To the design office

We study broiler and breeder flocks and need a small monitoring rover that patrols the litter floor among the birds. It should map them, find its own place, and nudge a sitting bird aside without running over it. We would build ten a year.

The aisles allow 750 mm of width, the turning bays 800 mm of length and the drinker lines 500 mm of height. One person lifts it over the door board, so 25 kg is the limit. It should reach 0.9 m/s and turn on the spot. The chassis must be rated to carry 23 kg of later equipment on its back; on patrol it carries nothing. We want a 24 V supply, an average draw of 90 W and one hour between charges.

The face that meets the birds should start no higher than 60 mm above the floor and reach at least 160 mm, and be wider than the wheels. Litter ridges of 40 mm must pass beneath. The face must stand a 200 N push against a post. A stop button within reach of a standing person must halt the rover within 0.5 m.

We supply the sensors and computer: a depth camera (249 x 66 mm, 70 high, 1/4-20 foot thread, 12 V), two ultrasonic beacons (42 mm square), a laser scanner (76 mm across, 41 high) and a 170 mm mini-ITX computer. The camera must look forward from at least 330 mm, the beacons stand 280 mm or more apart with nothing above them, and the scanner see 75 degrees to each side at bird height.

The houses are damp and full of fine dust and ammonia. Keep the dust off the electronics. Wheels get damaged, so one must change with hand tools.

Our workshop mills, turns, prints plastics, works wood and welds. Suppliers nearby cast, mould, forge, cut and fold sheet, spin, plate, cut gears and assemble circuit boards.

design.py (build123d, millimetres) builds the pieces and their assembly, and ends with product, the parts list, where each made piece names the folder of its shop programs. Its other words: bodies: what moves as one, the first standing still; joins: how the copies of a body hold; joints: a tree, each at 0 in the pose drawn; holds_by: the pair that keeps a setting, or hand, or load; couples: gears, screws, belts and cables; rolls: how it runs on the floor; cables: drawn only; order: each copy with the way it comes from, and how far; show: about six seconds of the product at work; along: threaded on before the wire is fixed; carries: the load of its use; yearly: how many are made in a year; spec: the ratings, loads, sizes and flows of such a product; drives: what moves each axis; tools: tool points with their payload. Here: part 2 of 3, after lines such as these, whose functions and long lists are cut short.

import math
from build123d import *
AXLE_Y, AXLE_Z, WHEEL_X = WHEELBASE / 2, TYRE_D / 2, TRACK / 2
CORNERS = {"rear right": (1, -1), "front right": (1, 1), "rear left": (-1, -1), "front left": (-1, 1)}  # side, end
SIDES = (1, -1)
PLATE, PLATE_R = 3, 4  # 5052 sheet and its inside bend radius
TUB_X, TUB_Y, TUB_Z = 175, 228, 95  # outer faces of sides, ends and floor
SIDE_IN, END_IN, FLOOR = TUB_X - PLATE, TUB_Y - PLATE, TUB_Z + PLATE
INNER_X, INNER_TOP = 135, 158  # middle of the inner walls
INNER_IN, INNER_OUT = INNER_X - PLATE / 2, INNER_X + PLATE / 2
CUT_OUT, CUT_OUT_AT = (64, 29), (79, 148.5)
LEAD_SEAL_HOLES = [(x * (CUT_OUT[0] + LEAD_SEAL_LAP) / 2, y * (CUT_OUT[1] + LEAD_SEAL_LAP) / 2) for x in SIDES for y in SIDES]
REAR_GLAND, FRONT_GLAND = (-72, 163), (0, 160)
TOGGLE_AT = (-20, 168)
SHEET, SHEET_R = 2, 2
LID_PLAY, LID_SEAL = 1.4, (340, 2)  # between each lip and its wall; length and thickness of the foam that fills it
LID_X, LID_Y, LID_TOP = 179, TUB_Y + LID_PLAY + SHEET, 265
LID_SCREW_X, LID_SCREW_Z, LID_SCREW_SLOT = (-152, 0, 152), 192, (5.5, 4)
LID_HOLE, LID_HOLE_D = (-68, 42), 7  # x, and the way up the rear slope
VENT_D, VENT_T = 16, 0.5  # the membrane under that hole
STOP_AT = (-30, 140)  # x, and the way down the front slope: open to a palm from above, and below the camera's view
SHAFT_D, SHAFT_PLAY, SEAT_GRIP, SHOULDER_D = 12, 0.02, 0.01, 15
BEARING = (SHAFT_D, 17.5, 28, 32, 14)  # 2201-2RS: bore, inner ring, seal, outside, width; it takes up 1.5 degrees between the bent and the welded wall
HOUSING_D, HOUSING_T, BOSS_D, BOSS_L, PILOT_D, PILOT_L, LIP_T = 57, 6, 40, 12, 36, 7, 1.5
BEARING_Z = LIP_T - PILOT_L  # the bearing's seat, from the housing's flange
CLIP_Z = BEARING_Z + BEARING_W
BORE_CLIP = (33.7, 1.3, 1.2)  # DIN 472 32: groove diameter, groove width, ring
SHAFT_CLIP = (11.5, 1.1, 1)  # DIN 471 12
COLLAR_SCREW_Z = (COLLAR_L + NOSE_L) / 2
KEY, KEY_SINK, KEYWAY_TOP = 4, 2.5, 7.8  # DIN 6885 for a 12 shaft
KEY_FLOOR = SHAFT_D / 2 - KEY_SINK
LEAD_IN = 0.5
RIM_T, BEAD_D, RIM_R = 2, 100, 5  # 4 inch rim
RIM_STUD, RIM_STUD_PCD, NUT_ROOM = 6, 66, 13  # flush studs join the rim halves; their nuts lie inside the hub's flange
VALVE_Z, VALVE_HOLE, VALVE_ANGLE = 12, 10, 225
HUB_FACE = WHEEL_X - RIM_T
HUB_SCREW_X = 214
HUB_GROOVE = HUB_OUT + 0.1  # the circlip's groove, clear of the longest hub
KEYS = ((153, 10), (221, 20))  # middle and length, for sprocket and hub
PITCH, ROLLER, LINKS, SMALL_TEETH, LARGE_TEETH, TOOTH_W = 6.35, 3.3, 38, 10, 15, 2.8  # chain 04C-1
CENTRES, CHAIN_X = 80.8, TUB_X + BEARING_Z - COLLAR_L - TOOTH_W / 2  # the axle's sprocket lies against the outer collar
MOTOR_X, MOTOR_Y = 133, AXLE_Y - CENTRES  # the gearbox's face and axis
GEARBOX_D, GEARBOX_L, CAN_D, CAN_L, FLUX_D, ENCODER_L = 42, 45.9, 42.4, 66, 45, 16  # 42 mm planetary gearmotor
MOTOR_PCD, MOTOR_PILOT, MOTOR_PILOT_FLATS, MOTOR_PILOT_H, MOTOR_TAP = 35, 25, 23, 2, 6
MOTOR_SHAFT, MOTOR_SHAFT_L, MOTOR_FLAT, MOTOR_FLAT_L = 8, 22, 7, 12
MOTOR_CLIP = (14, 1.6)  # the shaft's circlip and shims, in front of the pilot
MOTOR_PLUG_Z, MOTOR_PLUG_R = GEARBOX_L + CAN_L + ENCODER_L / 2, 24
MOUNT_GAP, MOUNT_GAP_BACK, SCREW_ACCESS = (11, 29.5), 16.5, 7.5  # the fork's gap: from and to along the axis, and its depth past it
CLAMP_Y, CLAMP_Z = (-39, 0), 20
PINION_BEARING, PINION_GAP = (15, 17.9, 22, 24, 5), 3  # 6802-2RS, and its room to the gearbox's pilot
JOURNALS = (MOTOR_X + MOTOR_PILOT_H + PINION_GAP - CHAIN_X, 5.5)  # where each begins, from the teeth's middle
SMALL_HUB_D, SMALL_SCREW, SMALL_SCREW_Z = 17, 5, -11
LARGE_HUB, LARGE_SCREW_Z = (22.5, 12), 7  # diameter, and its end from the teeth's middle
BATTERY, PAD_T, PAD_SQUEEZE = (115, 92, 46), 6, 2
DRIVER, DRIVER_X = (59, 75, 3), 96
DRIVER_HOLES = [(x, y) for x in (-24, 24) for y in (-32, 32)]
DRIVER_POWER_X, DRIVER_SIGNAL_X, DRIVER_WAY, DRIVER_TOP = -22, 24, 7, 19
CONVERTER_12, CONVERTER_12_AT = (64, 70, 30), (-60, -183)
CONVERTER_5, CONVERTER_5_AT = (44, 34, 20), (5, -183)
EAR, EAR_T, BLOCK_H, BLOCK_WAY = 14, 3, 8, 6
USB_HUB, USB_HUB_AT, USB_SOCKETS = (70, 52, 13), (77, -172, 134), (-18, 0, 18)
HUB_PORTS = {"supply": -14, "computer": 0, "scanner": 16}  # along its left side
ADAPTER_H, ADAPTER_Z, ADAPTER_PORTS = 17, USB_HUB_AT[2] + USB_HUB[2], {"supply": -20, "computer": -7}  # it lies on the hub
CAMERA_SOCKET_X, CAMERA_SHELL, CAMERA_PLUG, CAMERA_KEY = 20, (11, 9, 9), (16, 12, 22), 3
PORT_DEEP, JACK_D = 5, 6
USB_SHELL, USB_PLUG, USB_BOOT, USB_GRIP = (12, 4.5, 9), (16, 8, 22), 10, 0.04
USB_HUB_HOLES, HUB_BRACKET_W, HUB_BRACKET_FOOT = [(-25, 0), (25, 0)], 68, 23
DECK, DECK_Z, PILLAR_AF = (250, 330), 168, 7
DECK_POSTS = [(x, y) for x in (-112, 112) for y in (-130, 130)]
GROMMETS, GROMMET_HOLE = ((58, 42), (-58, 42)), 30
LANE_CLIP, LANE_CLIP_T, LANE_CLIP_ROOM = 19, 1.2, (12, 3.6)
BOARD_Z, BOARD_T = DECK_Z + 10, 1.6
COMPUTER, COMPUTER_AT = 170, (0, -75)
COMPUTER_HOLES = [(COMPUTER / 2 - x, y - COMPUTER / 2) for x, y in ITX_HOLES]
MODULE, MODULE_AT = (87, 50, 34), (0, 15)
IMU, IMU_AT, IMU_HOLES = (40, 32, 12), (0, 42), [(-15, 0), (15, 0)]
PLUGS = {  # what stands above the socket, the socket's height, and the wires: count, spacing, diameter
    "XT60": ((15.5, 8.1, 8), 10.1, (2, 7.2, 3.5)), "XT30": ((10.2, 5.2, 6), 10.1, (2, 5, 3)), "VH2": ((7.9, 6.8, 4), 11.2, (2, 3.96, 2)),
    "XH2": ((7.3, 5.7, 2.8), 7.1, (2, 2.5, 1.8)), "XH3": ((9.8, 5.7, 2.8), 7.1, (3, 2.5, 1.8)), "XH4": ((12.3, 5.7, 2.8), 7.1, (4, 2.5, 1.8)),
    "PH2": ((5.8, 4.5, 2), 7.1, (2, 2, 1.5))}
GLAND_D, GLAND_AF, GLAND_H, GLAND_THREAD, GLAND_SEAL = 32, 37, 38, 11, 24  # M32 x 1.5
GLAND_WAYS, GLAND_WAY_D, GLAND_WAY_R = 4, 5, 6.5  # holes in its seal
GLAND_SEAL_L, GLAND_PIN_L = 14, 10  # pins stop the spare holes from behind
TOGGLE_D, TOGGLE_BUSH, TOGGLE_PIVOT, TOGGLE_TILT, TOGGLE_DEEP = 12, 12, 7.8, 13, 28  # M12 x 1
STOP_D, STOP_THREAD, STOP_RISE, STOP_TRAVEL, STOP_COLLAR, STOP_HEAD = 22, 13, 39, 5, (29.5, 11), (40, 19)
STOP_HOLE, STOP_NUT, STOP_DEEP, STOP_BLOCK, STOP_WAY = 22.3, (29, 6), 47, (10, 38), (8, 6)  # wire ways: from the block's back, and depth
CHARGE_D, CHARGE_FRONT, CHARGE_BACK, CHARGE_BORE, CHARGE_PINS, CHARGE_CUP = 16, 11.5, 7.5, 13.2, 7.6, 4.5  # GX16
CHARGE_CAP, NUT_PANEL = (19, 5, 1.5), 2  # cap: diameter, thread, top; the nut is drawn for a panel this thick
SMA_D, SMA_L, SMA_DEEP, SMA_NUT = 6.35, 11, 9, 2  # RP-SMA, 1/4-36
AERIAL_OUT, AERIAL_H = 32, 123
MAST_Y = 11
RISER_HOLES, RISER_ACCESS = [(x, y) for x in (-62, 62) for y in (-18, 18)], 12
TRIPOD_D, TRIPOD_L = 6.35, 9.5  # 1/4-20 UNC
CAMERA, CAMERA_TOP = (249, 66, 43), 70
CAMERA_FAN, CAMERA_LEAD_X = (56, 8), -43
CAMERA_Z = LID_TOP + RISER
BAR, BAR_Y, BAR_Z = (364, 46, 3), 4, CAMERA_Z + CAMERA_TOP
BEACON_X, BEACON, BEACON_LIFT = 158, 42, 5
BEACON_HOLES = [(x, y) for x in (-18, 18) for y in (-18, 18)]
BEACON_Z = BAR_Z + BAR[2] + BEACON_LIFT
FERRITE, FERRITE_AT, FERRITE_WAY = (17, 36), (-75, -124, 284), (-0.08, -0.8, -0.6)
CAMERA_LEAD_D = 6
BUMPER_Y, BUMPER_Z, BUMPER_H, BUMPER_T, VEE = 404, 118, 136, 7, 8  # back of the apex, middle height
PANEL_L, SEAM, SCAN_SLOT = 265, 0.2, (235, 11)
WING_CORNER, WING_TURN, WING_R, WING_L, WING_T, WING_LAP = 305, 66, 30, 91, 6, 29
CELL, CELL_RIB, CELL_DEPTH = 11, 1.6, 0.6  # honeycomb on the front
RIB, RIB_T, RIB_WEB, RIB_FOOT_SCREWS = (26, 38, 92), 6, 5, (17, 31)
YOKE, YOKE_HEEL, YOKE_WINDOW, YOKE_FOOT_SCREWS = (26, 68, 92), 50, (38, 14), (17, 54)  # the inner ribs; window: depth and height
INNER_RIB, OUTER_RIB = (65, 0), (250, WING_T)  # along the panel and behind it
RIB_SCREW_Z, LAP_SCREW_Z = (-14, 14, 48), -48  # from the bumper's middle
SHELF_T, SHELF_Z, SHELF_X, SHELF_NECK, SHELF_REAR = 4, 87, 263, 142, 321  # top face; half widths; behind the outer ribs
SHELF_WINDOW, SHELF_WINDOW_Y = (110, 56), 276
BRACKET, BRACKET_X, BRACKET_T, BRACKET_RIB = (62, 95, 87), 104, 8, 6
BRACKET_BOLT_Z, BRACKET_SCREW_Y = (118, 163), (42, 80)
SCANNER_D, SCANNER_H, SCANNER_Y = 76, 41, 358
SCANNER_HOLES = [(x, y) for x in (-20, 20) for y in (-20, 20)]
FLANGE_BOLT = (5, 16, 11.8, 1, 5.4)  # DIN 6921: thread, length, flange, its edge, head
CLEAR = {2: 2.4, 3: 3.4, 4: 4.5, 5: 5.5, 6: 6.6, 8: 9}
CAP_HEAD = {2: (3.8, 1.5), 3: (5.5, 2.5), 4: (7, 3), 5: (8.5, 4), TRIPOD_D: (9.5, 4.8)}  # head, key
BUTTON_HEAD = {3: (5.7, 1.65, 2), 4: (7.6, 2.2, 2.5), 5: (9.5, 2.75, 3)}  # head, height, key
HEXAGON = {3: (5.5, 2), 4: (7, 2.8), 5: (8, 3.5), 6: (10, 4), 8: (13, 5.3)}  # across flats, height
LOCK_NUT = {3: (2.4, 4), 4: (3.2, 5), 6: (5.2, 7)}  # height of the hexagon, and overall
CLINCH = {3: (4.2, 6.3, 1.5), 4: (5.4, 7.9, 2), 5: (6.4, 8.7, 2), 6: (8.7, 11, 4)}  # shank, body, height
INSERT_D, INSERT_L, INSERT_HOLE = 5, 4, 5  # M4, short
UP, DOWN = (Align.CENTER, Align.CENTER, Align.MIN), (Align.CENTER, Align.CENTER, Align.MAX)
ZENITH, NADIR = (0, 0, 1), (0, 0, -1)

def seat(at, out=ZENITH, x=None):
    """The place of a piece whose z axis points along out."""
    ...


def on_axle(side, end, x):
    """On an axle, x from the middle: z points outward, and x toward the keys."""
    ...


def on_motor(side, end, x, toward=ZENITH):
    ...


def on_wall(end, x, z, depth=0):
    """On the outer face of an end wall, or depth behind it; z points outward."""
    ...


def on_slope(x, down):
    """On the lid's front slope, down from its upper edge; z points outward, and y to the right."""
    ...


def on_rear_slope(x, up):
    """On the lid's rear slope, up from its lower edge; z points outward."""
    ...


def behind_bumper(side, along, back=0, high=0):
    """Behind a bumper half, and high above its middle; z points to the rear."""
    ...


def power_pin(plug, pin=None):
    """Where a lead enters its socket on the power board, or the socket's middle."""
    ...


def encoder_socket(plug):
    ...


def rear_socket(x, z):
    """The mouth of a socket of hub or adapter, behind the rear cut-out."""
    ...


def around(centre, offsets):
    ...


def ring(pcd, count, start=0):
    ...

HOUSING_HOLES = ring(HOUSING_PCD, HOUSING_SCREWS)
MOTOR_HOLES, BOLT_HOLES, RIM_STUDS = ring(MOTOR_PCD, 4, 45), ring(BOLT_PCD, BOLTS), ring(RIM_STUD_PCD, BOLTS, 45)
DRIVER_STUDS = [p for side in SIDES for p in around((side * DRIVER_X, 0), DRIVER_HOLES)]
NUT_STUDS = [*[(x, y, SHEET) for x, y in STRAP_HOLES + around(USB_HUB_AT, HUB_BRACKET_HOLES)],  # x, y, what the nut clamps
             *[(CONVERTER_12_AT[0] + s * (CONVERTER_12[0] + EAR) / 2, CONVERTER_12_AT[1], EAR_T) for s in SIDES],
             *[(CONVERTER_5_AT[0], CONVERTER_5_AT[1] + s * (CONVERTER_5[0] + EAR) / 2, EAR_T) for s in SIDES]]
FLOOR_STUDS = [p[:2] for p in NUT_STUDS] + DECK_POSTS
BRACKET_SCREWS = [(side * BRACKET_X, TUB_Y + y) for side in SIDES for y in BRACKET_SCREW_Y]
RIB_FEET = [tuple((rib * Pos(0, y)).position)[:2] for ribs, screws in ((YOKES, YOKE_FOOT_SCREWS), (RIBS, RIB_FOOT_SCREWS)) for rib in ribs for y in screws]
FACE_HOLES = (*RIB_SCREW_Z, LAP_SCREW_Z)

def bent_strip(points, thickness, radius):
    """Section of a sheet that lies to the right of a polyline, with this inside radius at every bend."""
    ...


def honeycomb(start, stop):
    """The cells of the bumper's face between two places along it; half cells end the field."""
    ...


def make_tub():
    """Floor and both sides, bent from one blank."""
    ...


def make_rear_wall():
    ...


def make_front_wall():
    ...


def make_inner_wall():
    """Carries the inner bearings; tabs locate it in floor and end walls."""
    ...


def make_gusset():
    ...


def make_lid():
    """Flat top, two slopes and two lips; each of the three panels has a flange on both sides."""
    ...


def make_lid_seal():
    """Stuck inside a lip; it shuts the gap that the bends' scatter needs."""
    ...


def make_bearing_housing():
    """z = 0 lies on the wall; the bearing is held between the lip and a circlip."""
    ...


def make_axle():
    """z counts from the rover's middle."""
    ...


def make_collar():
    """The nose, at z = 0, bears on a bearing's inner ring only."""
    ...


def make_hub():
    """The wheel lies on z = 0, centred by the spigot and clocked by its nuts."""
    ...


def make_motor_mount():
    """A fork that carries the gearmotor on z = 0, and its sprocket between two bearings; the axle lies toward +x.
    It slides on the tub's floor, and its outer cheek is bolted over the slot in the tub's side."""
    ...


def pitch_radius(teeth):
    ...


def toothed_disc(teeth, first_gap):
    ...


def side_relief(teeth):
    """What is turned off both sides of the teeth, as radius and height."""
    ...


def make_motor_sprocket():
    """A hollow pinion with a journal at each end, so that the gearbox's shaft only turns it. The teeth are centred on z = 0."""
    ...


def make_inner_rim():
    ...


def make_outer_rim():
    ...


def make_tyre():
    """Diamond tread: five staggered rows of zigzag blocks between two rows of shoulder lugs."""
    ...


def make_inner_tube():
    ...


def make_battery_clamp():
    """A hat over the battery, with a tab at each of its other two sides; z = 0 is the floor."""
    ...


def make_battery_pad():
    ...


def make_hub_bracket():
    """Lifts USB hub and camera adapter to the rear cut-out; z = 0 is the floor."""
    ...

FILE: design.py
def make_bumper_wing():
    """The swept-back end, with a lap that is clamped between the panel and the outer rib."""
    way = Vector(math.cos(math.radians(WING_TURN)), 0, -math.sin(math.radians(WING_TURN)))
    corner = Vector(WING_CORNER, 0, BUMPER_T)
    tip = corner + way * WING_L
    tangent = WING_R * math.tan(math.radians(WING_TURN / 2))
    root, lap_start, lap_end, back = PANEL_L + 2 * SEAM, PANEL_L - WING_LAP, PANEL_L + 2 * WING_T, BUMPER_T - WING_T
    with BuildPart() as wing:
        with BuildSketch(Plane.XZ) as section:
            add(bent_strip([(root, BUMPER_T), (corner.X, corner.Z), (tip.X, tip.Z)], WING_T, WING_R - WING_T))
            fillet(section.vertices().sort_by(Axis.Y)[:2], 2)
            Polygon((lap_start, -WING_T), (lap_end, -WING_T), (lap_end + WING_T, back), (root, back), (root, 0), (lap_start, 0), align=None)
        extrude(amount=BUMPER_H / 2, both=True)
        with BuildSketch(Plane(corner, x_dir=way, z_dir=way.cross(Vector(0, 1, 0)))):
            add(honeycomb(tangent + 1, WING_L - 3))
        with BuildSketch(Plane.XY.offset(BUMPER_T)):
            add(honeycomb(root, WING_CORNER - tangent - 1))
        extrude(amount=-CELL_DEPTH, mode=Mode.SUBTRACT)
        with Locations(*[(OUTER_RIB[0], y) for y in FACE_HOLES]):
            Cylinder(CLEAR[4] / 2, WING_T, align=DOWN, mode=Mode.SUBTRACT)
    return wing.part


def ribbed_angle(size, wall, web, back_holes, foot_holes, heel=None):
    """Its back lies on y = 0 and its foot on the shelf, z = 0, with a web at each side. Holes are a diameter and their places."""
    wide, long, high = size
    with BuildPart() as angle:
        with BuildSketch(Plane.YZ):
            Polygon((0, 0), (long, 0), (long, heel or wall + 4), (wall + 4, high), (0, high), align=None)
        extrude(amount=wide / 2, both=True)
        with BuildSketch(Plane.YZ):
            with Locations((wall, wall)):
                RectangleRounded(2 * long, 2 * high, 4, align=(Align.MIN, Align.MIN))
        extrude(amount=wide / 2 - web, both=True, mode=Mode.SUBTRACT)
        with Locations(*[seat((0, 0, z - SHELF_Z), (0, 1, 0)) for z in back_holes[1]]):
            Cylinder(back_holes[0] / 2, wall, align=UP, mode=Mode.SUBTRACT)
        with Locations(*[(0, y) for y in foot_holes[1]]):
            Cylinder(foot_holes[0] / 2, wall, align=UP, mode=Mode.SUBTRACT)
    return angle.part


def make_bumper_rib():
    """Backs a panel and its wing, beyond the slot's end."""
    return ribbed_angle(RIB, RIB_T, RIB_WEB, (CLEAR[4], [BUMPER_Z + z for z in RIB_SCREW_Z]), (CLEAR[5], RIB_FOOT_SCREWS))


def make_bumper_yoke():
    """Backs a panel above and below the slot. Its spine stands behind the middle of the scanner, whose beam passes the window to 85 degrees a side."""
    deep, half = YOKE_WINDOW[0], YOKE_WINDOW[1] / 2
    with BuildPart() as yoke:
        add(ribbed_angle(YOKE, RIB_T, RIB_WEB, (CLEAR[4], [BUMPER_Z + z for z in RIB_SCREW_Z]), (CLEAR[5], YOKE_FOOT_SCREWS), YOKE_HEEL))
        with BuildSketch(Plane.YZ) as window:
            with Locations((0, BUMPER_Z - SHELF_Z)):
                Polygon((0, -half), (deep, -half), (deep + half, 0), (deep, half), (0, half), align=None)  # the gable prints without support
            fillet(window.vertices().sort_by(Axis.X)[-3:], 4)
        extrude(amount=YOKE[0] / 2, both=True, mode=Mode.SUBTRACT)
    return yoke.part


def make_bumper_bracket():
    """Hangs the shelf on the front wall."""
    return ribbed_angle(BRACKET, BRACKET_T, BRACKET_RIB, (CLEAR[6], BRACKET_BOLT_Z), (CLEAR[5], BRACKET_SCREW_Y))


def make_shelf():
    """Carries bumper and scanner; its front edge backs the panels, and steps back for the wings' laps."""
    edge = lambda along, back: tuple(behind_bumper(1, along, back).position)[:2]
    step = PANEL_L - WING_LAP - WING_T
    right = [(SHELF_NECK, TUB_Y + 3), (SHELF_NECK, SHELF_REAR - 36), (SHELF_NECK + 36, SHELF_REAR), (SHELF_X, SHELF_REAR),
             (SHELF_X, edge(0, WING_T)[1] - (SHELF_X - edge(0, WING_T)[0]) * math.tan(math.radians(VEE))), edge(step, WING_T), edge(step - WING_T, 0)]
    with BuildPart() as shelf:
        with BuildSketch() as outline:
            Polygon(*right, (0, BUMPER_Y), *[(-x, y) for x, y in right[::-1]], align=None)
            fillet(outline.vertices(), 5)
            with Locations((0, SHELF_WINDOW_Y)):
                RectangleRounded(*SHELF_WINDOW, 8, mode=Mode.SUBTRACT)  # litter falls through
            for holes, d in ((BRACKET_SCREWS + RIB_FEET, CLINCH[5][0]), (around((0, SCANNER_Y), SCANNER_HOLES), CLEAR[3])):
                with Locations(*holes):
                    Circle(d / 2, mode=Mode.SUBTRACT)
        extrude(amount=SHELF_T)
    return shelf.part


# ================================================================ bought: drives
def make_gearbox():
    """z = 0 is the mounting face."""
    with BuildPart() as box:
        Cylinder(GEARBOX_D / 2, GEARBOX_L, align=DOWN)
        chamfer(box.edges().filter_by(GeomType.CIRCLE), LEAD_IN)
        with BuildSketch(Plane.XY.offset(-6.5), Plane.XY.offset(5 - GEARBOX_L)):
            Circle(GEARBOX_D / 2)
            Circle(GEARBOX_D / 2 - 0.4, mode=Mode.SUBTRACT)
        extrude(amount=0.5, mode=Mode.SUBTRACT)  # joints of front cover, ring gear and motor flange
        with BuildSketch():
            Circle(MOTOR_PILOT / 2)
            Rectangle(MOTOR_PILOT_FLATS, GEARBOX_D, mode=Mode.INTERSECT)
        extrude(amount=MOTOR_PILOT_H)
        with Locations(*MOTOR_HOLES):
            Cylinder(4 / 2, MOTOR_TAP, align=DOWN, mode=Mode.SUBTRACT)
        Cylinder(MOTOR_SHAFT / 2 + 0.05, 24, mode=Mode.SUBTRACT)
    return box.part


def make_motor():
    with BuildPart() as motor:
        with Locations((0, 0, -GEARBOX_L)):
            Cylinder(CAN_D / 2, CAN_L, align=DOWN)
        fillet(motor.edges().group_by(Axis.Z)[-1], 3)
        with Locations((0, 0, -GEARBOX_L - 6)):
            Cylinder(FLUX_D / 2, 34, align=DOWN)  # flux ring
        with BuildSketch(*[Plane.YZ.rotated((0, 0, a)).offset(CAN_D / 2) for a in range(0, 360, 90)]):
            with Locations((0, -GEARBOX_L - 48)):
                SlotOverall(14, 6)
        extrude(amount=-3, mode=Mode.SUBTRACT)  # cooling slots
    return motor.part


def make_encoder():
    """Cap over the Hall encoder, with the sockets of motor and encoder leads on +x."""
    with BuildPart() as cap:
        with Locations((0, 0, -GEARBOX_L - CAN_L)):
            Cylinder(CAN_D / 2, ENCODER_L, align=DOWN)
        fillet(cap.edges().group_by(Axis.Z)[0], 1.5)
        with Locations((MOTOR_PLUG_R / 2, 0, -MOTOR_PLUG_Z)):
            Box(MOTOR_PLUG_R, 24, 8)
    return cap.part


def make_motor_shaft():
    with BuildPart() as shaft:
        with Locations((0, 0, MOTOR_SHAFT_L)):
            Cylinder(MOTOR_SHAFT / 2, MOTOR_SHAFT_L + 12, align=DOWN)
        chamfer(shaft.edges().group_by(Axis.Z)[-1], LEAD_IN)
        with Locations((MOTOR_FLAT, 0, MOTOR_SHAFT_L)):
            Box(MOTOR_SHAFT, MOTOR_SHAFT, MOTOR_FLAT_L, align=DOWN, mode=Mode.SUBTRACT)
        with Locations((0, 0, MOTOR_PILOT_H)):
            Cylinder(MOTOR_CLIP[0] / 2, MOTOR_CLIP[1], align=UP)  # drawn as one ring
    return shaft.part


def make_axle_sprocket():
    """The teeth are centred on z = 0; the keyway lies on +x, and the set screw a quarter turn from it."""
    hub_d, hub_l = LARGE_HUB
    with BuildPart() as wheel:
        with BuildSketch():
            add(toothed_disc(LARGE_TEETH, 0))
        extrude(amount=TOOTH_W / 2, both=True)
        with BuildSketch(Plane.XZ):
            add(side_relief(LARGE_TEETH))
        revolve(axis=Axis.Z, mode=Mode.SUBTRACT)
        Cylinder(hub_d / 2, hub_l, align=UP)
        Cylinder(SHAFT_D / 2, 2 * hub_l, mode=Mode.SUBTRACT)
        with Locations((KEYWAY_TOP / 2, 0, 0)):
            Box(KEYWAY_TOP, KEY, 2 * hub_l, mode=Mode.SUBTRACT)
        with Locations(seat((0, 0, LARGE_SCREW_Z), (0, 1, 0))):
            Cylinder(4 / 2, hub_d, align=UP, mode=Mode.SUBTRACT)  # M4
    return wheel.part


def chain_pins():
    """The pins, from behind the motor's sprocket at the origin, round the axle's on +x, and back."""
    r1, r2 = pitch_radius(SMALL_TEETH), pitch_radius(LARGE_TEETH)
    slope = math.asin((r2 - r1) / CENTRES)
    wrap1, run = SMALL_TEETH * (0.25 - slope / math.tau), CENTRES * math.cos(slope) / PITCH  # in pitches
    upper = []
    for k in range(LINKS // 2 + 1):
        if k < wrap1:
            upper.append(Vector(-r1, 0).rotate(Axis.Z, -360 * k / SMALL_TEETH))
        elif k < wrap1 + run:
            upper.append(Vector((k - wrap1) * PITCH, r1).rotate(Axis.Z, math.degrees(slope)))
        else:
            upper.append(Vector(CENTRES, 0) + Vector(r2, 0).rotate(Axis.Z, 360 * (LINKS / 2 - k) / LARGE_TEETH))
    return upper + [Vector(p.X, -p.Y) for p in upper[-2:0:-1]]


def make_chain():
    pins = chain_pins()
    links = list(zip(pins, pins[1:] + pins[:1]))
    with BuildPart() as chain:
        for some, inside, height in ((links[::2], 1.55, 6), (links[1::2], 2.4, 5.2)):  # inner and outer plates
            with BuildSketch(Plane.XY.offset(inside), Plane.XY.offset(-inside - 0.85)):
                for a, b in some:
                    SlotCenterPoint((a + b) / 2, b, height)
            extrude(amount=0.85)
        with Locations(*pins):
            Cylinder(ROLLER / 2, 3.1)
            Cylinder(2.3 / 2, 7.9)
    return chain.part


def make_outer_ring(bearing):
    _, ring_d, seal_d, outside, wide = bearing
    with BuildPart() as outer:
        Cylinder(outside / 2, wide, align=UP)
        chamfer(outer.edges().filter_by(GeomType.CIRCLE), 0.3)
        Cylinder(ring_d / 2 + 0.1, wide, align=UP, mode=Mode.SUBTRACT)
        with Locations((0, 0, 0), (0, 0, wide)):
            Cylinder(seal_d / 2, 0.6, mode=Mode.SUBTRACT)  # the seals lie below the faces
    return outer.part


def make_inner_ring(bearing):
    bore, ring_d, _, _, wide = bearing
    with BuildPart() as inner:
        add(sleeve(bore, ring_d, wide))
        chamfer(inner.edges().filter_by(GeomType.CIRCLE).group_by(SortBy.RADIUS)[0], 0.3)
    return inner.part


def make_bore_circlip():
    groove_d, _, thick = BORE_CLIP
    with BuildPart() as clip:
        with BuildSketch():
            Circle(groove_d / 2)
            with Locations((0, -0.6)):
                Circle(groove_d / 2 - 2.3, mode=Mode.SUBTRACT)
            with Locations(*[(s * 4.7, 3.2 - groove_d / 2) for s in SIDES]):
                Circle(2.2)
                Circle(1, mode=Mode.SUBTRACT)  # for the pliers
            Rectangle(5.4, groove_d, align=(Align.CENTER, Align.MAX), mode=Mode.SUBTRACT)
        extrude(amount=thick)
    return clip.part


def make_shaft_circlip():
    groove_d, _, thick = SHAFT_CLIP
    with BuildPart() as clip:
        with BuildSketch():
            with Locations((0, 0.35)):
                Circle(groove_d / 2 + 1.45)
            with Locations((-3.3, -6.6), (3.3, -6.6)):
                Circle(1.8)
                Circle(0.85, mode=Mode.SUBTRACT)  # for the pliers
            Circle(groove_d / 2, mode=Mode.SUBTRACT)
            Rectangle(3.3, 2 * groove_d, align=(Align.CENTER, Align.MAX), mode=Mode.SUBTRACT)
        extrude(amount=thick)
    return clip.part


def make_key(length):
    with BuildPart() as key:
        with BuildSketch():
            SlotOverall(length, KEY)
        extrude(amount=KEY)
    return key.part


# ================================================================ bought: electrics
def make_battery():
    with BuildPart() as pack:
        Box(*BATTERY, align=UP)
        fillet(pack.edges().filter_by(Axis.Z), 11)
        fillet(pack.edges().group_by(Axis.Z)[-1], 1.5)
    return pack.part


def make_driver_sink():
    with BuildPart() as sink:
        with BuildSketch():
            RectangleRounded(*DRIVER[:2], 3)
            with Locations(*DRIVER_HOLES):
                Circle(CLEAR[3] / 2, mode=Mode.SUBTRACT)
        extrude(amount=DRIVER[2])
        with Locations((2, 0, DRIVER[2])):
            Box(26, 60, 6, align=UP)
            with GridLocations(0, 5.3, 1, 12):
                Box(26, 1.7, 18, align=UP)
            Box(26, 48, BOARD_T, align=UP, mode=Mode.SUBTRACT)  # bridges the board
    return sink.part


def make_driver_board():
    """Six power terminals on one side of the heat sink, the serial socket on the other."""
    with BuildPart() as board:
        with Locations((0, 0, DRIVER[2])):
            Box(DRIVER[0], 48, BOARD_T, align=UP)
            with Locations((DRIVER_POWER_X, 0)):
                Box(12, 6 * DRIVER_WAY + 2, DRIVER_TOP - DRIVER[2], align=UP)
            with Locations((DRIVER_SIGNAL_X, 0)):
                Box(7, 14, DRIVER_TOP - DRIVER[2], align=UP)
            with Locations((DRIVER_SIGNAL_X - 1, -16), (DRIVER_SIGNAL_X - 1, 16)):
                Cylinder(5, 15, align=UP)  # capacitors
    return board.part


def make_converter(size):
    """A potted, finned DC converter with an ear at each end and four terminals on top."""
    long, wide, high = size
    with BuildPart() as converter:
        Box(long, wide, high, align=UP)
        with Locations((0, 0, high)):
            with GridLocations(6, 0, int(long / 6) - 1, 1):
                Box(3, wide, 5, align=DOWN, mode=Mode.SUBTRACT)
        with Locations((0, 0, high - 5)):
            Box(4 * BLOCK_WAY + 2, 10, BLOCK_H + 5, align=UP)
        with BuildSketch():
            SlotCenterToCenter(long + EAR, EAR)
            with GridLocations(long + EAR, 0, 2, 1):
                Circle(CLEAR[4] / 2, mode=Mode.SUBTRACT)
        extrude(amount=EAR_T)
    return converter.part


def port_case(high, ports):
    """The case that hub and adapter share, with a supply jack and USB sockets in its left side."""
    long, wide, _ = USB_HUB
    with BuildPart() as case:
        Box(long, wide, high, align=UP)
        fillet(case.edges().filter_by(Axis.Y), 2)
        for name, y in ports.items():
            with BuildSketch(Plane.YZ.offset(-long / 2)):
                with Locations((y, high / 2)):
                    if name == "supply":
                        Circle(JACK_D / 2)
                    else:
                        Rectangle(*USB_SHELL[:2])
            extrude(amount=PORT_DEEP, mode=Mode.SUBTRACT)
    return case.part


def make_usb_hub():
    with BuildPart() as hub:
        add(port_case(USB_HUB[2], HUB_PORTS))
        with Locations(*[seat((x, -USB_HUB[1] / 2, USB_HUB[2] / 2), (0, 1, 0), (1, 0, 0)) for x in USB_SOCKETS]):
            Box(USB_SHELL[0], USB_SHELL[1] - USB_GRIP, USB_SHELL[2], align=UP, mode=Mode.SUBTRACT)  # USB type A, between its springs
        with Locations(*USB_HUB_HOLES):
            Cylinder(CLEAR[3] / 2, USB_HUB[2], align=UP, mode=Mode.SUBTRACT)
    return hub.part


def camera_shell(grip=0):
    """Section of the camera's own plug, which carries 12 V and USB 3; a cut corner keys it."""
    with BuildSketch() as shell:
        Rectangle(CAMERA_SHELL[0] - grip, CAMERA_SHELL[1] - grip)
        chamfer(shell.vertices().group_by(Axis.Y)[-1].sort_by(Axis.X)[-1], CAMERA_KEY)
    return shell.sketch


def make_camera_adapter():
    """Joins the 12 V supply and the computer's USB 3 in the camera's socket."""
    with BuildPart() as adapter:
        add(port_case(ADAPTER_H, ADAPTER_PORTS))
        with BuildSketch(Plane.XZ.offset(USB_HUB[1] / 2)):
            with Locations((CAMERA_SOCKET_X, ADAPTER_H / 2)):
                add(camera_shell(USB_GRIP))
        extrude(amount=-CAMERA_SHELL[2], mode=Mode.SUBTRACT)
        with Locations(*USB_HUB_HOLES):
            Cylinder(3 / 2, 7, align=UP, mode=Mode.SUBTRACT)
    return adapter.part


def plug_grip(size):
    with BuildPart() as grip:
        Box(*size, align=UP)
        fillet(grip.edges().filter_by(Axis.Z), 2)
        with Locations((0, 0, size[2])):
            Cone(3.8, 3.3, USB_BOOT, align=UP)  # strain relief
    return grip.part


def make_usb_plug():
    with BuildPart() as plug:
        add(plug_grip(USB_PLUG))
        Box(*USB_SHELL, align=DOWN)
    return plug.part


def make_camera_plug():
    with BuildPart() as plug:
        add(plug_grip(CAMERA_PLUG))
        with BuildSketch():
            add(camera_shell())
        extrude(amount=-CAMERA_SHELL[2])
    return plug.part


def make_plug(kind):
    """z = 0 is its socket's mouth. Two bevelled corners key it."""
    (long, wide, high), _, (wires, spacing, wire) = PLUGS[kind]  # the grip, without the part that the socket hides
    with BuildPart() as plug:
        with BuildSketch() as grip:
            Rectangle(long, wide)
            chamfer(grip.vertices().group_by(Axis.X)[0], wide / 4)
            with GridLocations(spacing, 0, wires, 1):
                Circle(wire / 2, mode=Mode.SUBTRACT)
        extrude(amount=high)
    return plug.part


def make_computer_board():
    """Carrier with its sockets along the rear edge and the serial header at the front."""
    with BuildPart() as board:
        Box(COMPUTER, COMPUTER, BOARD_T, align=UP)
        with Locations(*COMPUTER_HOLES):
            Cylinder(CLEAR[3] / 2, BOARD_T, align=UP, mode=Mode.SUBTRACT)
        for x, y, size in ((-62, -78, (9, 14, 11)), (-38, -74, (16, 22, 13)), (-12, -79, (15, 12, 6)), (18, -76, (15, 18, 15)), (48, -71, (28, 28, 3)),
                           (45, 76, (52, 6, 9)), (0, 81, (8, 8, 6)), (-70, 10, (8, 40, 11))):
            with Locations((x, y, BOARD_T)):
                Box(*size, align=UP)
    return board.part


def make_computer_module():
    """The processor module under its finned sink and fan."""
    with BuildPart() as module:
        Box(*MODULE, align=UP)
        with Locations((0, 0, 12)):
            with GridLocations(0, 4.6, 1, 10):
                Box(MODULE[0], 3, MODULE[2], align=UP, mode=Mode.SUBTRACT)
        with Locations((0, 0, MODULE[2] - 10)):
            Box(MODULE[1], MODULE[1], 12, align=UP)
        with Locations((0, 0, MODULE[2] - 6)):
            Cylinder(23, 8, align=UP, mode=Mode.SUBTRACT)
            Cylinder(10, 7, align=UP)
            with PolarLocations(15, 7):
                Box(13, 1.2, 6, rotation=(0, 0, 25), align=UP)
    return module.part


def make_inertial_unit():
    with BuildPart() as unit:
        Box(IMU[0], IMU[1], BOARD_T, align=UP)
        Box(IMU[0] - 20, IMU[1], IMU[2], align=UP)
        fillet(unit.edges().filter_by(Axis.Z), 2)
        with Locations(*IMU_HOLES):
            Cylinder(CLEAR[3] / 2, BOARD_T, align=UP, mode=Mode.SUBTRACT)
    return unit.part


def make_scanner():
    """Laser scanner; its beam leaves by the window band, level with the bumper's slot."""
    with BuildPart() as scanner:
        Cylinder(SCANNER_D / 2, SCANNER_H, align=UP)
        fillet(scanner.edges().group_by(Axis.Z)[-1], 4)
        for z, high in ((BUMPER_Z - SHELF_Z - 4, 8), (18, 1)):
            with BuildSketch(Plane.XY.offset(z)):
                Circle(SCANNER_D / 2)
                Circle(SCANNER_D / 2 - 1, mode=Mode.SUBTRACT)
            extrude(amount=high, mode=Mode.SUBTRACT)
        with Locations(*SCANNER_HOLES):
            Cylinder(3 / 2, 6, align=UP, mode=Mode.SUBTRACT)
    return scanner.part


def make_grommet():
    with BuildPart() as grommet:
        with Locations((0, 0, 1.1), (0, 0, -SHEET - 1.1)):
            Cylinder(37 / 2, 2.2)
        fillet(grommet.edges().filter_by(GeomType.CIRCLE), 0.9)
        Cylinder(GROMMET_HOLE / 2, SHEET, align=DOWN)
        Cylinder(24 / 2, 10, mode=Mode.SUBTRACT)
    return grommet.part


def make_cable_clip():
    """Self-adhesive; the leads run along y, and are pushed in under the free end of its arm."""
    wide, top = LANE_CLIP_ROOM[0], LANE_CLIP_ROOM[1] + 2 * LANE_CLIP_T
    back = -wide / 2 - LANE_CLIP_T
    with BuildPart() as clip:
        with BuildSketch():
            RectangleRounded(LANE_CLIP, LANE_CLIP, 2)
        extrude(amount=LANE_CLIP_T)
        with BuildSketch(Plane.XZ):
            add(bent_strip([(back, 0), (back, top), (wide / 2, top), (wide / 2 + 2, top - 2)], LANE_CLIP_T, 0.5))
        extrude(amount=LANE_CLIP / 4, both=True)
    return clip.part


# ================================================================ bought: wall fittings
def make_gland():
    """z = 0 lies on the wall's outer face."""
    with BuildPart() as gland:
        with BuildSketch():
            RegularPolygon(GLAND_AF / 2, 6, major_radius=False)
        extrude(amount=8)
        Cylinder(GLAND_D / 2, GLAND_THREAD, align=DOWN)
        Cylinder(GLAND_D / 2, 12, align=UP)
        with Locations((0, 0, 12)):
            Cylinder(GLAND_AF / 2 - 0.5, GLAND_H - 12, align=UP)  # dome nut
        fillet(gland.edges().group_by(Axis.Z)[-1], 4.5)
        with BuildSketch(Plane.XY.offset(12)):
            RegularPolygon(GLAND_AF / 2 - 0.4, 6, major_radius=False)
            Circle(GLAND_AF / 2 + 1.5, mode=Mode.INTERSECT)
        extrude(amount=13)
        Cylinder(GLAND_SEAL / 2, 2 * GLAND_H, mode=Mode.SUBTRACT)
    return gland.part


def make_gland_insert():
    with BuildPart() as seal:
        with Locations((0, 0, GLAND_H - 1)):
            Cylinder(GLAND_SEAL / 2, GLAND_SEAL_L, align=DOWN)
            with PolarLocations(GLAND_WAY_R, GLAND_WAYS):
                Cylinder(GLAND_WAY_D / 2, GLAND_SEAL_L, align=DOWN, mode=Mode.SUBTRACT)
    return seal.part


def make_gland_pin():
    with BuildPart() as pin:
        Cylinder(GLAND_WAY_D / 2, GLAND_PIN_L, align=UP)
        chamfer(pin.edges().filter_by(GeomType.CIRCLE), LEAD_IN)
    return pin.part


def make_toggle_switch():
    """z = 0 lies on the wall's inner face."""
    with BuildPart() as switch:
        Box(29, 19, 20, align=DOWN)
        chamfer(switch.edges().group_by(Axis.Z)[0], 1)
        Cylinder(TOGGLE_D / 2, TOGGLE_BUSH, align=UP)
        chamfer(switch.edges().group_by(Axis.Z)[-1], 0.8)
        with Locations((0, 0, TOGGLE_PIVOT - 4.4)):
            Cylinder(4.35, TOGGLE_BUSH, align=UP, mode=Mode.SUBTRACT)
        with Locations((-5, 0, -20), (5, 0, -20)):
            Box(0.8, 6.3, TOGGLE_DEEP - 20, align=DOWN)  # terminals
    return switch.part


def make_toggle_lever():
    with BuildPart() as lever:
        Sphere(4.3)
        Cone(2, 2.9, 17, align=UP)
        with Locations((0, 0, 17)):
            Sphere(3)
    return lever.part


def make_stop_body():
    """z = 0 lies on the lid's outer face."""
    with BuildPart() as body:
        Cylinder(STOP_COLLAR[0] / 2, STOP_COLLAR[1], align=UP)
        fillet(body.edges().group_by(Axis.Z)[-1], 1.2)
        Cylinder(STOP_D / 2, STOP_THREAD, align=DOWN)
        with Locations((0, 0, STOP_COLLAR[1])):
            Cylinder(0.41 * STOP_D + 0.15, 2 * STOP_TRAVEL + 2, mode=Mode.SUBTRACT)  # the head's stem slides here
    return body.part


def make_stop_head():
    wide, high = STOP_HEAD
    with BuildPart() as head:
        with Locations((0, 0, STOP_RISE)):
            Cylinder(wide / 2, high, align=DOWN)
        fillet(head.edges().group_by(Axis.Z)[-1], high / 2)
        fillet(head.edges().group_by(Axis.Z)[0], 1.5)
        with Locations((0, 0, STOP_COLLAR[1] - 0.8)):
            Cylinder(0.41 * STOP_D, STOP_RISE - STOP_COLLAR[1] - 2, align=UP)
        with BuildSketch(Plane.XY.offset(STOP_RISE)):  # arrows that show the way to turn
            for a in (0, 120, 240):
                SlotArc(CenterArc((0, 0), 0.19 * wide, a, 60), 0.035 * wide)
                with Locations(Rot(0, 0, a) * Pos(0.19 * wide, 0) * Rot(0, 0, 30)):
                    RegularPolygon(0.07 * wide, 3)
        extrude(amount=-0.7, mode=Mode.SUBTRACT)
    return head.part


def make_stop_nut():
    wide, high = STOP_NUT
    with BuildPart() as nut:
        with Locations((0, 0, -SHEET)):
            Cylinder(wide / 2, high, align=DOWN)
            with PolarLocations(wide / 2, 12):
                Cylinder(0.05 * wide, high, align=DOWN, mode=Mode.SUBTRACT)
            Cylinder(STOP_D / 2, high, align=DOWN, mode=Mode.SUBTRACT)
    return nut.part


def make_stop_contacts():
    wide, long = STOP_BLOCK
    with BuildPart() as contacts:
        with Locations((0, 0, -STOP_THREAD)):
            Box(STOP_COLLAR[0], STOP_COLLAR[0], 6, align=DOWN)  # coupling on the body's end
        fillet(contacts.edges().filter_by(Axis.Z), 2)
        with Locations((0, 0, -STOP_DEEP)):
            Box(wide, long, STOP_DEEP - STOP_THREAD - 6, align=UP)
            with Locations(*[(0, s * long / 2, STOP_WAY[0]) for s in SIDES]):
                Box(4.5, 2 * STOP_WAY[1], 4.5, mode=Mode.SUBTRACT)  # a wire goes in at each end
            with GridLocations(0, long - 10, 1, 2):
                Cylinder(3.25, 1, align=UP, mode=Mode.SUBTRACT)  # terminal screws, sunk
                Box(5.5, 1, 2, align=UP, mode=Mode.SUBTRACT)
    return contacts.part


def make_charge_socket():
    """z = 0 lies on the wall's inner face."""
    with BuildPart() as shell:
        Cylinder(CHARGE_D / 2, CHARGE_BACK, align=DOWN)
        Cylinder(19 / 2, 2.5, align=DOWN)
        Cylinder(CHARGE_D / 2, CHARGE_FRONT, align=UP)
        chamfer(shell.edges().group_by(Axis.Z)[-1], 0.4)
        Cylinder(CHARGE_BORE / 2, 2 * CHARGE_FRONT, mode=Mode.SUBTRACT)
        with Locations((0, CHARGE_BORE / 2)):
            Box(2.2, 1.2, CHARGE_FRONT, align=UP, mode=Mode.SUBTRACT)  # for the plug's key
    return shell.part


def make_charge_insert():
    with BuildPart() as insert:
        with BuildSketch(Plane.XY.offset(-CHARGE_BACK)):
            Circle(CHARGE_BORE / 2)
            with PolarLocations(CHARGE_PINS / 2, 2):
                Circle(1, mode=Mode.SUBTRACT)
        extrude(amount=CHARGE_BACK + 1)
    return insert.part


def make_charge_pins():
    with BuildPart() as pins:
        with Locations(*[(s * CHARGE_PINS / 2, 0, -CHARGE_BACK - CHARGE_CUP) for s in SIDES]):
            Cylinder(1, CHARGE_CUP + CHARGE_BACK + CHARGE_FRONT - 2, align=UP)
            Cylinder(0.64, CHARGE_CUP - 0.5, align=UP, mode=Mode.SUBTRACT)  # solder cups
        chamfer(pins.edges().group_by(Axis.Z)[-1], 0.4)
    return pins.part


def make_charge_nut():
    with BuildPart() as nut:
        with BuildSketch(Plane.XY.offset(NUT_PANEL)):
            RegularPolygon(18 / 2, 6, major_radius=False)
            Circle(CHARGE_D / 2 + 0.04, mode=Mode.SUBTRACT)
        extrude(amount=2)
    return nut.part


def make_charge_cap():
    """z = 0 lies on the socket's mouth."""
    wide, deep, top = CHARGE_CAP
    with BuildPart() as cap:
        with Locations((0, 0, top)):
            Cylinder(wide / 2, deep + top, align=DOWN)
        chamfer(cap.edges().filter_by(GeomType.CIRCLE), LEAD_IN)
        Cylinder(CHARGE_D / 2, deep, align=DOWN, mode=Mode.SUBTRACT)
    return cap.part


def make_vent():
    """Breathable membrane; z = 0 lies on the lid's inner face."""
    with BuildPart() as vent:
        Cylinder(VENT_D / 2, VENT_T, align=DOWN)
    return vent.part


def make_aerial_socket():
    """z = 0 lies on the wall's inner face."""
    with BuildPart() as socket:
        with BuildSketch():
            RegularPolygon(4, 6, major_radius=False)
        extrude(amount=-2)
        Cylinder(SMA_D / 2, SMA_L, align=UP)
        Cylinder(2, SMA_DEEP, align=DOWN)
    return socket.part


def make_aerial():
    """Swivel aerial; z = 0 lies on its socket's nut, and the rod stands along +y."""
    knuckle = AERIAL_OUT - SMA_NUT
    with BuildPart() as aerial:
        Cylinder(5, 12, align=UP)
        chamfer(aerial.edges().filter_by(GeomType.CIRCLE), 0.6)
        Cylinder(4.2, knuckle, align=UP)
        with Locations(seat((0, -6, knuckle), (0, 1, 0), (1, 0, 0))):
            Cylinder(5.5, 26, align=UP)
        with BuildSketch(Plane((0, 20, knuckle), x_dir=(1, 0, 0), z_dir=(0, 1, 0))):
            RectangleRounded(10, 10, 3.5)
        with BuildSketch(Plane((0, AERIAL_H, knuckle), x_dir=(1, 0, 0), z_dir=(0, 1, 0))):
            RectangleRounded(8, 10, 3)
        loft()
        chamfer(aerial.faces().sort_by(Axis.Y)[-1].edges(), 1.5)
        Cylinder(SMA_D / 2, SMA_L - PLATE - SMA_NUT + 1, align=UP, mode=Mode.SUBTRACT)
    return aerial.part


# ================================================================ bought: sensors
def louvres(wide, high):
    """A field of slanted slits."""
    with BuildSketch() as field:
        with Locations(Rot(0, 0, 35)):
            with GridLocations(4, 0, int((wide + high) / 5), 1):
                Rectangle(2, 2 * (wide + high))
        Rectangle(wide, high, mode=Mode.INTERSECT)
    return field.sketch

def make_camera_case():
    """z = 0 is the underside of the camera's foot, and it looks along +y."""
    long, deep, high = CAMERA
    middle = CAMERA_TOP - high / 2
    with BuildPart() as case:
        with Locations((0, -1, middle)):
            Box(long, deep - 2, high)
        fillet(case.edges().filter_by(Axis.Y), 1.5)
        with Locations((0, -deep / 2, middle - 1.5)):
            Box(CAMERA_FAN[0], 2 * CAMERA_FAN[1], high)  # fan housing
        with BuildSketch(Plane((0, -deep / 2 - CAMERA_FAN[1], middle - 1.5), x_dir=(1, 0, 0), z_dir=(0, -1, 0))):
            add(louvres(CAMERA_FAN[0] - 8, high - 7))
        extrude(amount=-3, mode=Mode.SUBTRACT)
        with BuildSketch(*[Plane((s * long / 2, -1, middle), x_dir=(0, s, 0), z_dir=(s, 0, 0)) for s in SIDES]):
            add(louvres(deep - 9, high - 7))
        extrude(amount=-1.5, mode=Mode.SUBTRACT)
        with Locations(*[(s * 68, deep / 2 - 10, CAMERA_TOP) for s in SIDES]):
            with GridLocations(5, 0, 19, 1):
                Box(2.5, 8, 1.5, align=DOWN, mode=Mode.SUBTRACT)  # vents
        with Locations(seat((CAMERA_LEAD_X, -deep / 2, middle), (0, -1, 0))):
            Cone(5.5, 4, 5, align=UP)  # strain relief
    return case.part


def make_camera_window():
    long, deep, high = CAMERA
    with BuildPart() as window:
        with BuildSketch(Plane((0, deep / 2 - 2, CAMERA_TOP - high / 2), x_dir=(1, 0, 0), z_dir=(0, 1, 0))):
            RectangleRounded(long, high, 1.5)
        extrude(amount=2)
        with Locations(seat((96, deep / 2, CAMERA_TOP - high / 2), (0, 1, 0))):
            Cylinder(13, 1.2, align=DOWN, mode=Mode.SUBTRACT)  # colour lens
            Cylinder(6, 1.2, align=DOWN)
        with Locations(seat((-104, deep / 2, CAMERA_TOP - high / 2), (0, 1, 0))):
            Cylinder(7, 0.5, align=DOWN, mode=Mode.SUBTRACT)  # pilot light
    return window.part


def make_camera_foot():
    """Foot, neck and the microphone bar under the case's front edge."""
    long, deep, high = CAMERA
    with BuildPart() as foot:
        with BuildSketch():
            RectangleRounded(124, deep - 6, 4)
        extrude(amount=6)
        chamfer(foot.edges().group_by(Axis.Z)[-1], 2)
        with Locations((0, 4, 0)):
            Box(96, 44, 14, align=UP)
            Box(76, 30, CAMERA_TOP - high, align=UP)
        with BuildSketch(Plane.YZ):
            with Locations((deep / 2 - 11, 14)):
                RectangleRounded(22, 14, 3)
        extrude(amount=long / 2, both=True)
        Cylinder(TRIPOD_D / 2, 9, align=UP, mode=Mode.SUBTRACT)  # 1/4-20 UNC
    return foot.part


def make_beacon_board():
    with BuildPart() as board:
        with BuildSketch():
            RectangleRounded(BEACON, BEACON, 2)
            with Locations(*BEACON_HOLES):
                Circle(CLEAR[2] / 2, mode=Mode.SUBTRACT)
        extrude(amount=BOARD_T)
        Box(28, 30, BEACON_LIFT - 1, align=DOWN)  # its own cell
    return board.part


def make_beacon_head():
    """Five ultrasonic transducers, the stub aerial along +x and the USB plug at the rear."""
    level = 14
    with BuildPart() as head:
        with Locations((0, 0, BOARD_T)):
            Box(19, 19, 17, rotation=(0, 0, 45), align=UP)
        cans = [Rot(0, 0, a) * seat((9, 0, level), (1, 0, 0)) for a in range(45, 360, 90)] + [Pos(0, 0, 14)]
        with Locations(*cans):
            Cylinder(8, 13, align=UP)
            with Locations((0, 0, 13)):
                Cylinder(6.5, 2, align=DOWN, mode=Mode.SUBTRACT)
        with Locations((17, 0, BOARD_T)):
            Box(6, 6, level, align=UP)  # SMA elbow
        with Locations(seat((17, 0, level - 2), (1, 0, 0))):
            Cylinder(2.8, 12, align=UP)
            with Locations((0, 0, 12)):
                Cylinder(4.6, 22, align=UP)
                Cylinder(3.6, 50, align=UP)
        fillet(head.edges().sort_by(Axis.X)[-1], 2)
        with Locations((0, -BEACON / 2 - 5, BOARD_T)):
            Box(9, 22, 5, align=UP)
        with Locations((0, -12, BOARD_T)):
            Box(7, 8, 3, align=UP)
    return head.part


def make_ferrite():
    with BuildPart() as core:
        Cylinder(FERRITE[0] / 2, FERRITE[1])
        fillet(core.edges().filter_by(GeomType.CIRCLE), 2)
        Cylinder(CAMERA_LEAD_D / 2, FERRITE[1], mode=Mode.SUBTRACT)
    return core.part


# ================================================================ bought: fasteners
def sleeve(bore, outside, length):
    with BuildPart() as part:
        Cylinder(outside / 2, length, align=UP)
        Cylinder(bore / 2, length, align=UP, mode=Mode.SUBTRACT)
    return part.part


def hexagon(across_flats, length, bore):
    with BuildPart() as part:
        with BuildSketch():
            RegularPolygon(across_flats / 2, 6, major_radius=False)
            Circle(bore / 2, mode=Mode.SUBTRACT)
        extrude(amount=length)
    return part.part


def key_socket(top, size, depth):
    with BuildPart() as socket:
        with BuildSketch(Plane.XY.offset(top)):
            RegularPolygon(size / 2, 6, major_radius=False)
        extrude(amount=-depth)
    return socket.part


def make_cap_screw(d, length):
    head, key = CAP_HEAD[d]
    with BuildPart() as screw:
        Cylinder(head / 2, d, align=UP)
        Cylinder(d / 2, length, align=DOWN)
        chamfer(screw.edges().group_by(Axis.Z)[0] + screw.edges().group_by(Axis.Z)[-1], d / 10)
        add(key_socket(d, key, 0.55 * d), mode=Mode.SUBTRACT)
    return screw.part


def make_button_screw(d, length):
    head, high, key = BUTTON_HEAD[d]
    with BuildPart() as screw:
        with BuildSketch(Plane.XZ):
            with BuildLine():
                Polyline((0.65 * key, high), (0, high), (0, -length), (0.4 * d, -length), (d / 2, 0.1 * d - length), (d / 2, 0), (head / 2, 0), (head / 2, 0.15 * high))
                RadiusArc((head / 2, 0.15 * high), (0.65 * key, high), -0.55 * head)
            make_face()
        revolve(axis=Axis.Z)
        add(key_socket(high, key, 0.6 * high), mode=Mode.SUBTRACT)
    return screw.part


def make_set_screw(d, length):
    with BuildPart() as screw:
        Cylinder(d / 2, length, align=DOWN)
        chamfer(screw.edges().group_by(Axis.Z)[0], 0.12 * d)
        add(key_socket(0, d / 2, 1.95), mode=Mode.SUBTRACT)
    return screw.part


def make_bolt(d, length):
    across_flats, high = HEXAGON[d]
    with BuildPart() as bolt:
        Cylinder(0.58 * across_flats, high, align=UP)
        chamfer(bolt.edges().group_by(Axis.Z)[-1], 0.08 * across_flats)
        with BuildSketch():
            RegularPolygon(across_flats / 2, 6, major_radius=False)
        extrude(amount=high, mode=Mode.INTERSECT)
        Cylinder(d / 2, length, align=DOWN)
        chamfer(bolt.edges().group_by(Axis.Z)[0], d / 10)
    return bolt.part


def make_flange_bolt():
    d, length, flange, edge, high = FLANGE_BOLT
    across_flats = HEXAGON[d][0]
    with BuildPart() as bolt:
        with Locations((0, 0, high - HEXAGON[d][1])):
            add(make_bolt(d, length + high - HEXAGON[d][1]))
        Cylinder(flange / 2, edge, align=UP)
        with Locations((0, 0, edge)):
            Cone(flange / 2, 0.6 * across_flats, high - HEXAGON[d][1] - edge, align=UP)
    return bolt.part


def make_lock_nut(d):
    across_flats, (high, overall) = HEXAGON[d][0], LOCK_NUT[d]
    with BuildPart() as nut:
        add(hexagon(across_flats, high, d))
        add(sleeve(d, across_flats - 0.4, overall))
    return nut.part


def make_clinch_nut(d):
    shank, body, high = CLINCH[d]
    with BuildPart() as nut:
        Cylinder(body / 2, high, align=UP)
        Cylinder(shank / 2, 0.9, align=DOWN)
        Cylinder(d / 2, 3 * high, mode=Mode.SUBTRACT)
    return nut.part


def make_stud(d, length):
    with BuildPart() as stud:
        Cylinder(d / 2, length, align=UP)
        chamfer(stud.edges().group_by(Axis.Z)[-1], 0.12 * d)
    return stud.part


def make_insert():
    with BuildPart() as insert:
        Cylinder(INSERT_D / 2, INSERT_L, align=DOWN)
        Cylinder(4 / 2, INSERT_L, align=DOWN, mode=Mode.SUBTRACT)
    return insert.part


# ================================================================ assembly
if __name__ == "__main__":
    wheels = list(CORNERS.values())
    flip = Rot(180, 0, 0)
    radial = lambda r, z=0: seat((r, 0, z), (1, 0, 0), ZENITH)
    housings = [seat((s * x, e * AXLE_Y, AXLE_Z), (s * way, 0, 0), ZENITH) for s, e in wheels for x, way in ((TUB_X, 1), (INNER_IN, -1))]
    collars = [place for s, e in wheels for place in (on_axle(s, e, TUB_X + BEARING_Z) * flip, seat((s * (INNER_IN - CLIP_Z), e * AXLE_Y, AXLE_Z), (-s, 0, 0), (0, -e, 1)))]
    motors = [on_motor(s, e, MOTOR_X, (0, -e, 0)) for s, e in wheels]
    journals = [on_motor(s, e, CHAIN_X + z) for s, e in wheels for z in JOURNALS]
    axle_sprockets = [on_axle(s, e, CHAIN_X) * flip for s, e in wheels]
    rim_studs = [on_axle(s, e, WHEEL_X) * Pos(x, y) * flip for s, e in wheels for x, y in RIM_STUDS]
    drivers = [Pos(s * DRIVER_X, 0, FLOOR) * Rot(0, 0, 90 - 90 * s) for s in SIDES]
    glands = [on_wall(-1, *REAR_GLAND), on_wall(1, *FRONT_GLAND)]
    spare_ways = [place * Pos(x, y, GLAND_H - 1 - GLAND_SEAL_L) for place, used in zip(glands, (0, 1)) for x, y in ring(2 * GLAND_WAY_R, GLAND_WAYS, -90)[used:]]
    lid_screws = [on_wall(e, x, LID_SCREW_Z) for e in (-1, 1) for x in LID_SCREW_X]
    seal_screws = [on_wall(-1, *CUT_OUT_AT) * Pos(x, y) for x, y in LEAD_SEAL_HOLES]
    wall_bolts = [on_wall(1, s * BRACKET_X, z) for s in SIDES for z in BRACKET_BOLT_Z]
    riser_screws = [Pos(x, MAST_Y + y, LID_TOP) for x, y in RISER_HOLES]
    beacons = [Pos(s * BEACON_X, BAR_Y, BEACON_Z) for s in SIDES]
    beacon_posts = [place * Pos(x, y) for place in beacons for x, y in BEACON_HOLES]
    panel_screws = [place for s in SIDES for place in (*[behind_bumper(s, INNER_RIB[0], RIB_T, z) for z in RIB_SCREW_Z], behind_bumper(s, *OUTER_RIB, LAP_SCREW_Z))]
    wing_screws = [behind_bumper(s, OUTER_RIB[0], WING_T + RIB_T, z) for s in SIDES for z in RIB_SCREW_Z]
    inserts = [behind_bumper(s, along, 0, z) for s in SIDES for along, heights in ((INNER_RIB[0], RIB_SCREW_Z), (OUTER_RIB[0], FACE_HOLES)) for z in heights]
    usb_plugs = [seat(rear_socket(x, USB_HUB_AT[2] + USB_HUB[2] / 2), (0, -1, 0), (1, 0, 0)) for x in USB_SOCKETS[:2]]
    stop = on_slope(*STOP_AT)
    camera = Pos(0, MAST_Y, CAMERA_Z)
    toggle = on_wall(-1, *TOGGLE_AT, PLATE)
    on_power = lambda *names: [Pos(power_pin(name)) for name in names]
    on_encoder = lambda *names: [Pos(encoder_socket(name)) for name in names]

    def each(piece, places):
        return [place * piece for place in places]

    assembly = Compound(children=[
        make_tub(),  # Tub-1
        seat((0, -END_IN, 0), (0, -1, 0), (1, 0, 0)) * make_rear_wall(),  # Rear wall-1
        seat((0, TUB_Y, 0), (0, -1, 0), (1, 0, 0)) * make_front_wall(),  # Front wall-1
        *each(make_inner_wall(), [seat((s * INNER_X - PLATE / 2, 0, 0), (1, 0, 0), (0, 1, 0)) for s in SIDES]),  # Inner wall
        *each(make_gusset(), [seat((0, 0, 0), (0, -s, 0), (s, 0, 0)) for s in SIDES]),  # Gusset
        make_lid(),  # Lid-1
        *each(make_lid_seal(), [on_wall(e, 0, LID_SCREW_Z, LID_SEAL[1] - LID_PLAY) for e in (-1, 1)]),  # Lid seal
        *each(make_clinch_nut(3), [place * Pos(0, 0, -PLATE) * flip for place in lid_screws]),  # Lid nut
        *each(make_button_screw(3, 10), [place * Pos(0, 0, LID_Y - TUB_Y) for place in lid_screws]),  # Lid screw
        on_rear_slope(*LID_HOLE) * Pos(0, 0, -SHEET) * make_vent(),  # Vent-1
        *each(make_stud(4, 12), [Pos(x, y, TUB_Z) for x, y in FLOOR_STUDS]),  # Floor stud
        *each(make_stud(3, 12), [Pos(x, y, TUB_Z) for x, y in DRIVER_STUDS]),  # Driver stud

        *each(make_bearing_housing(), housings),  # Bearing housing
        *each(make_clinch_nut(4), [place * Pos(x, y, -PLATE) * flip for place in housings for x, y in HOUSING_HOLES]),  # Housing nut
        *each(make_cap_screw(4, 12), [place * Pos(x, y, HOUSING_T) for place in housings for x, y in HOUSING_HOLES]),  # Housing screw
        *each(make_outer_ring(BEARING), [place * Pos(0, 0, BEARING_Z) for place in housings]),  # Bearing outer ring
        *each(make_inner_ring(BEARING), [place * Pos(0, 0, BEARING_Z) for place in housings]),  # Bearing inner ring
        *each(make_bore_circlip(), [place * Pos(0, 0, CLIP_Z) for place in housings]),  # Bore circlip
        *each(make_axle(), [on_axle(s, e, 0) for s, e in wheels]),  # Axle
        *each(make_collar(), collars),  # Collar
        *each(make_set_screw(4, 5), [place * radial((SHAFT_D - SHAFT_PLAY) / 2 + 5, COLLAR_SCREW_Z) for place in collars]),  # Collar screw
        *each(make_key(KEYS[0][1]), [on_axle(s, e, KEYS[0][0]) * radial(KEY_FLOOR) for s, e in wheels]),  # Sprocket key
        *each(make_axle_sprocket(), axle_sprockets),  # Axle sprocket
        *each(make_set_screw(4, 5), [place * Rot(0, 0, 90) * radial((SHAFT_D - SHAFT_PLAY) / 2 + 5, LARGE_SCREW_Z) for place in axle_sprockets]),  # Axle sprocket screw

        *each(make_key(KEYS[1][1]), [on_axle(s, e, KEYS[1][0]) * radial(KEY_FLOOR) for s, e in wheels]),  # Hub key
        *each(make_hub(), [on_axle(s, e, HUB_FACE) for s, e in wheels]),  # Hub
        *each(make_set_screw(5, 6), [on_axle(s, e, HUB_SCREW_X) * radial(KEY_FLOOR + KEY + 6) for s, e in wheels]),  # Hub screw
        *each(make_shaft_circlip(), [on_axle(s, e, HUB_GROOVE) for s, e in wheels]),  # Shaft circlip
        *each(make_inner_rim(), [on_axle(s, e, WHEEL_X) * flip for s, e in wheels]),  # Inner rim
        *each(make_outer_rim(), [on_axle(s, e, WHEEL_X) for s, e in wheels]),  # Outer rim
        *each(make_stud(RIM_STUD, 12), [place * Pos(0, 0, -RIM_T) for place in rim_studs]),  # Rim stud
        *each(make_lock_nut(RIM_STUD), [place * Pos(0, 0, RIM_T) for place in rim_studs]),  # Rim nut
        *each(make_tyre(), [on_axle(s, e, WHEEL_X) for s, e in wheels]),  # Tyre
        *each(make_inner_tube(), [on_axle(s, e, WHEEL_X) * Rot(0, 0, VALVE_ANGLE) for s, e in wheels]),  # Inner tube
        *each(make_bolt(8, 16), [on_axle(s, e, WHEEL_X + RIM_T) * Pos(x, y) for s, e in wheels for x, y in BOLT_HOLES]),  # Wheel bolt

        *each(make_motor_mount(), [on_motor(s, e, MOTOR_X, (0, e, 0)) for s, e in wheels]),  # Motor mount
        *each(make_flange_bolt(), [seat((s * TUB_X, e * (MOTOR_Y + y), AXLE_Z + CLAMP_Z), (s, 0, 0)) for s, e in wheels for y in CLAMP_Y]),  # Tension screw
        *each(make_outer_ring(PINION_BEARING), journals),  # Pinion outer ring
        *each(make_inner_ring(PINION_BEARING), journals),  # Pinion inner ring
        *each(make_gearbox(), motors),  # Gearbox
        *each(make_motor(), motors),  # Motor
        *each(make_encoder(), motors),  # Encoder
        *each(make_motor_shaft(), [on_motor(s, e, MOTOR_X) for s, e in wheels]),  # Motor shaft
        *each(make_cap_screw(4, 16), [place * Pos(x, y, MOUNT_GAP[0]) for place in motors for x, y in MOTOR_HOLES]),  # Motor screw
        *each(make_motor_sprocket(), [on_motor(s, e, CHAIN_X) for s, e in wheels]),  # Motor sprocket
        *each(make_set_screw(SMALL_SCREW, 5), [on_motor(s, e, CHAIN_X) * radial(MOTOR_FLAT - MOTOR_SHAFT / 2 + 5, SMALL_SCREW_Z) for s, e in wheels]),  # Motor sprocket screw
        *each(make_chain(), [on_motor(s, e, CHAIN_X, (0, e, 0)) for s, e in wheels]),  # Chain

        Pos(0, 0, FLOOR) * make_battery(),  # Battery-1
        Pos(0, 0, FLOOR + BATTERY[2] - PAD_SQUEEZE) * make_battery_pad(),  # Battery pad-1
        Pos(0, 0, FLOOR) * make_battery_clamp(),  # Battery clamp-1
        *each(make_driver_sink(), drivers),  # Driver sink
        *each(make_driver_board(), drivers),  # Driver board
        *each(make_lock_nut(3), [Pos(x, y, FLOOR + DRIVER[2]) for x, y in DRIVER_STUDS]),  # Driver nut
        Pos(*CONVERTER_12_AT, FLOOR) * make_converter(CONVERTER_12),  # Large converter-1
        Pos(*CONVERTER_5_AT, FLOOR) * Rot(0, 0, 90) * make_converter(CONVERTER_5),  # Small converter-1
        Pos(*USB_HUB_AT[:2], FLOOR) * make_hub_bracket(),  # USB bracket-1
        Pos(USB_HUB_AT) * make_usb_hub(),  # USB hub-1
        Pos(*USB_HUB_AT[:2], ADAPTER_Z) * make_camera_adapter(),  # Camera adapter-1
        seat(rear_socket(CAMERA_SOCKET_X, ADAPTER_Z + ADAPTER_H / 2), (0, -1, 0), (1, 0, 0)) * make_camera_plug(),  # Camera plug-1
        *each(make_button_screw(3, 20), [Pos(USB_HUB_AT) * Pos(x, y, -SHEET) * flip for x, y in USB_HUB_HOLES]),  # USB hub screw
        *each(make_usb_plug(), usb_plugs),  # USB plug
        *each(make_lock_nut(4), [Pos(x, y, FLOOR + t) for x, y, t in NUT_STUDS]),  # Floor nut
        *each(hexagon(PILLAR_AF, DECK_Z - FLOOR, 4), [Pos(x, y, FLOOR) for x, y in DECK_POSTS]),  # Deck pillar
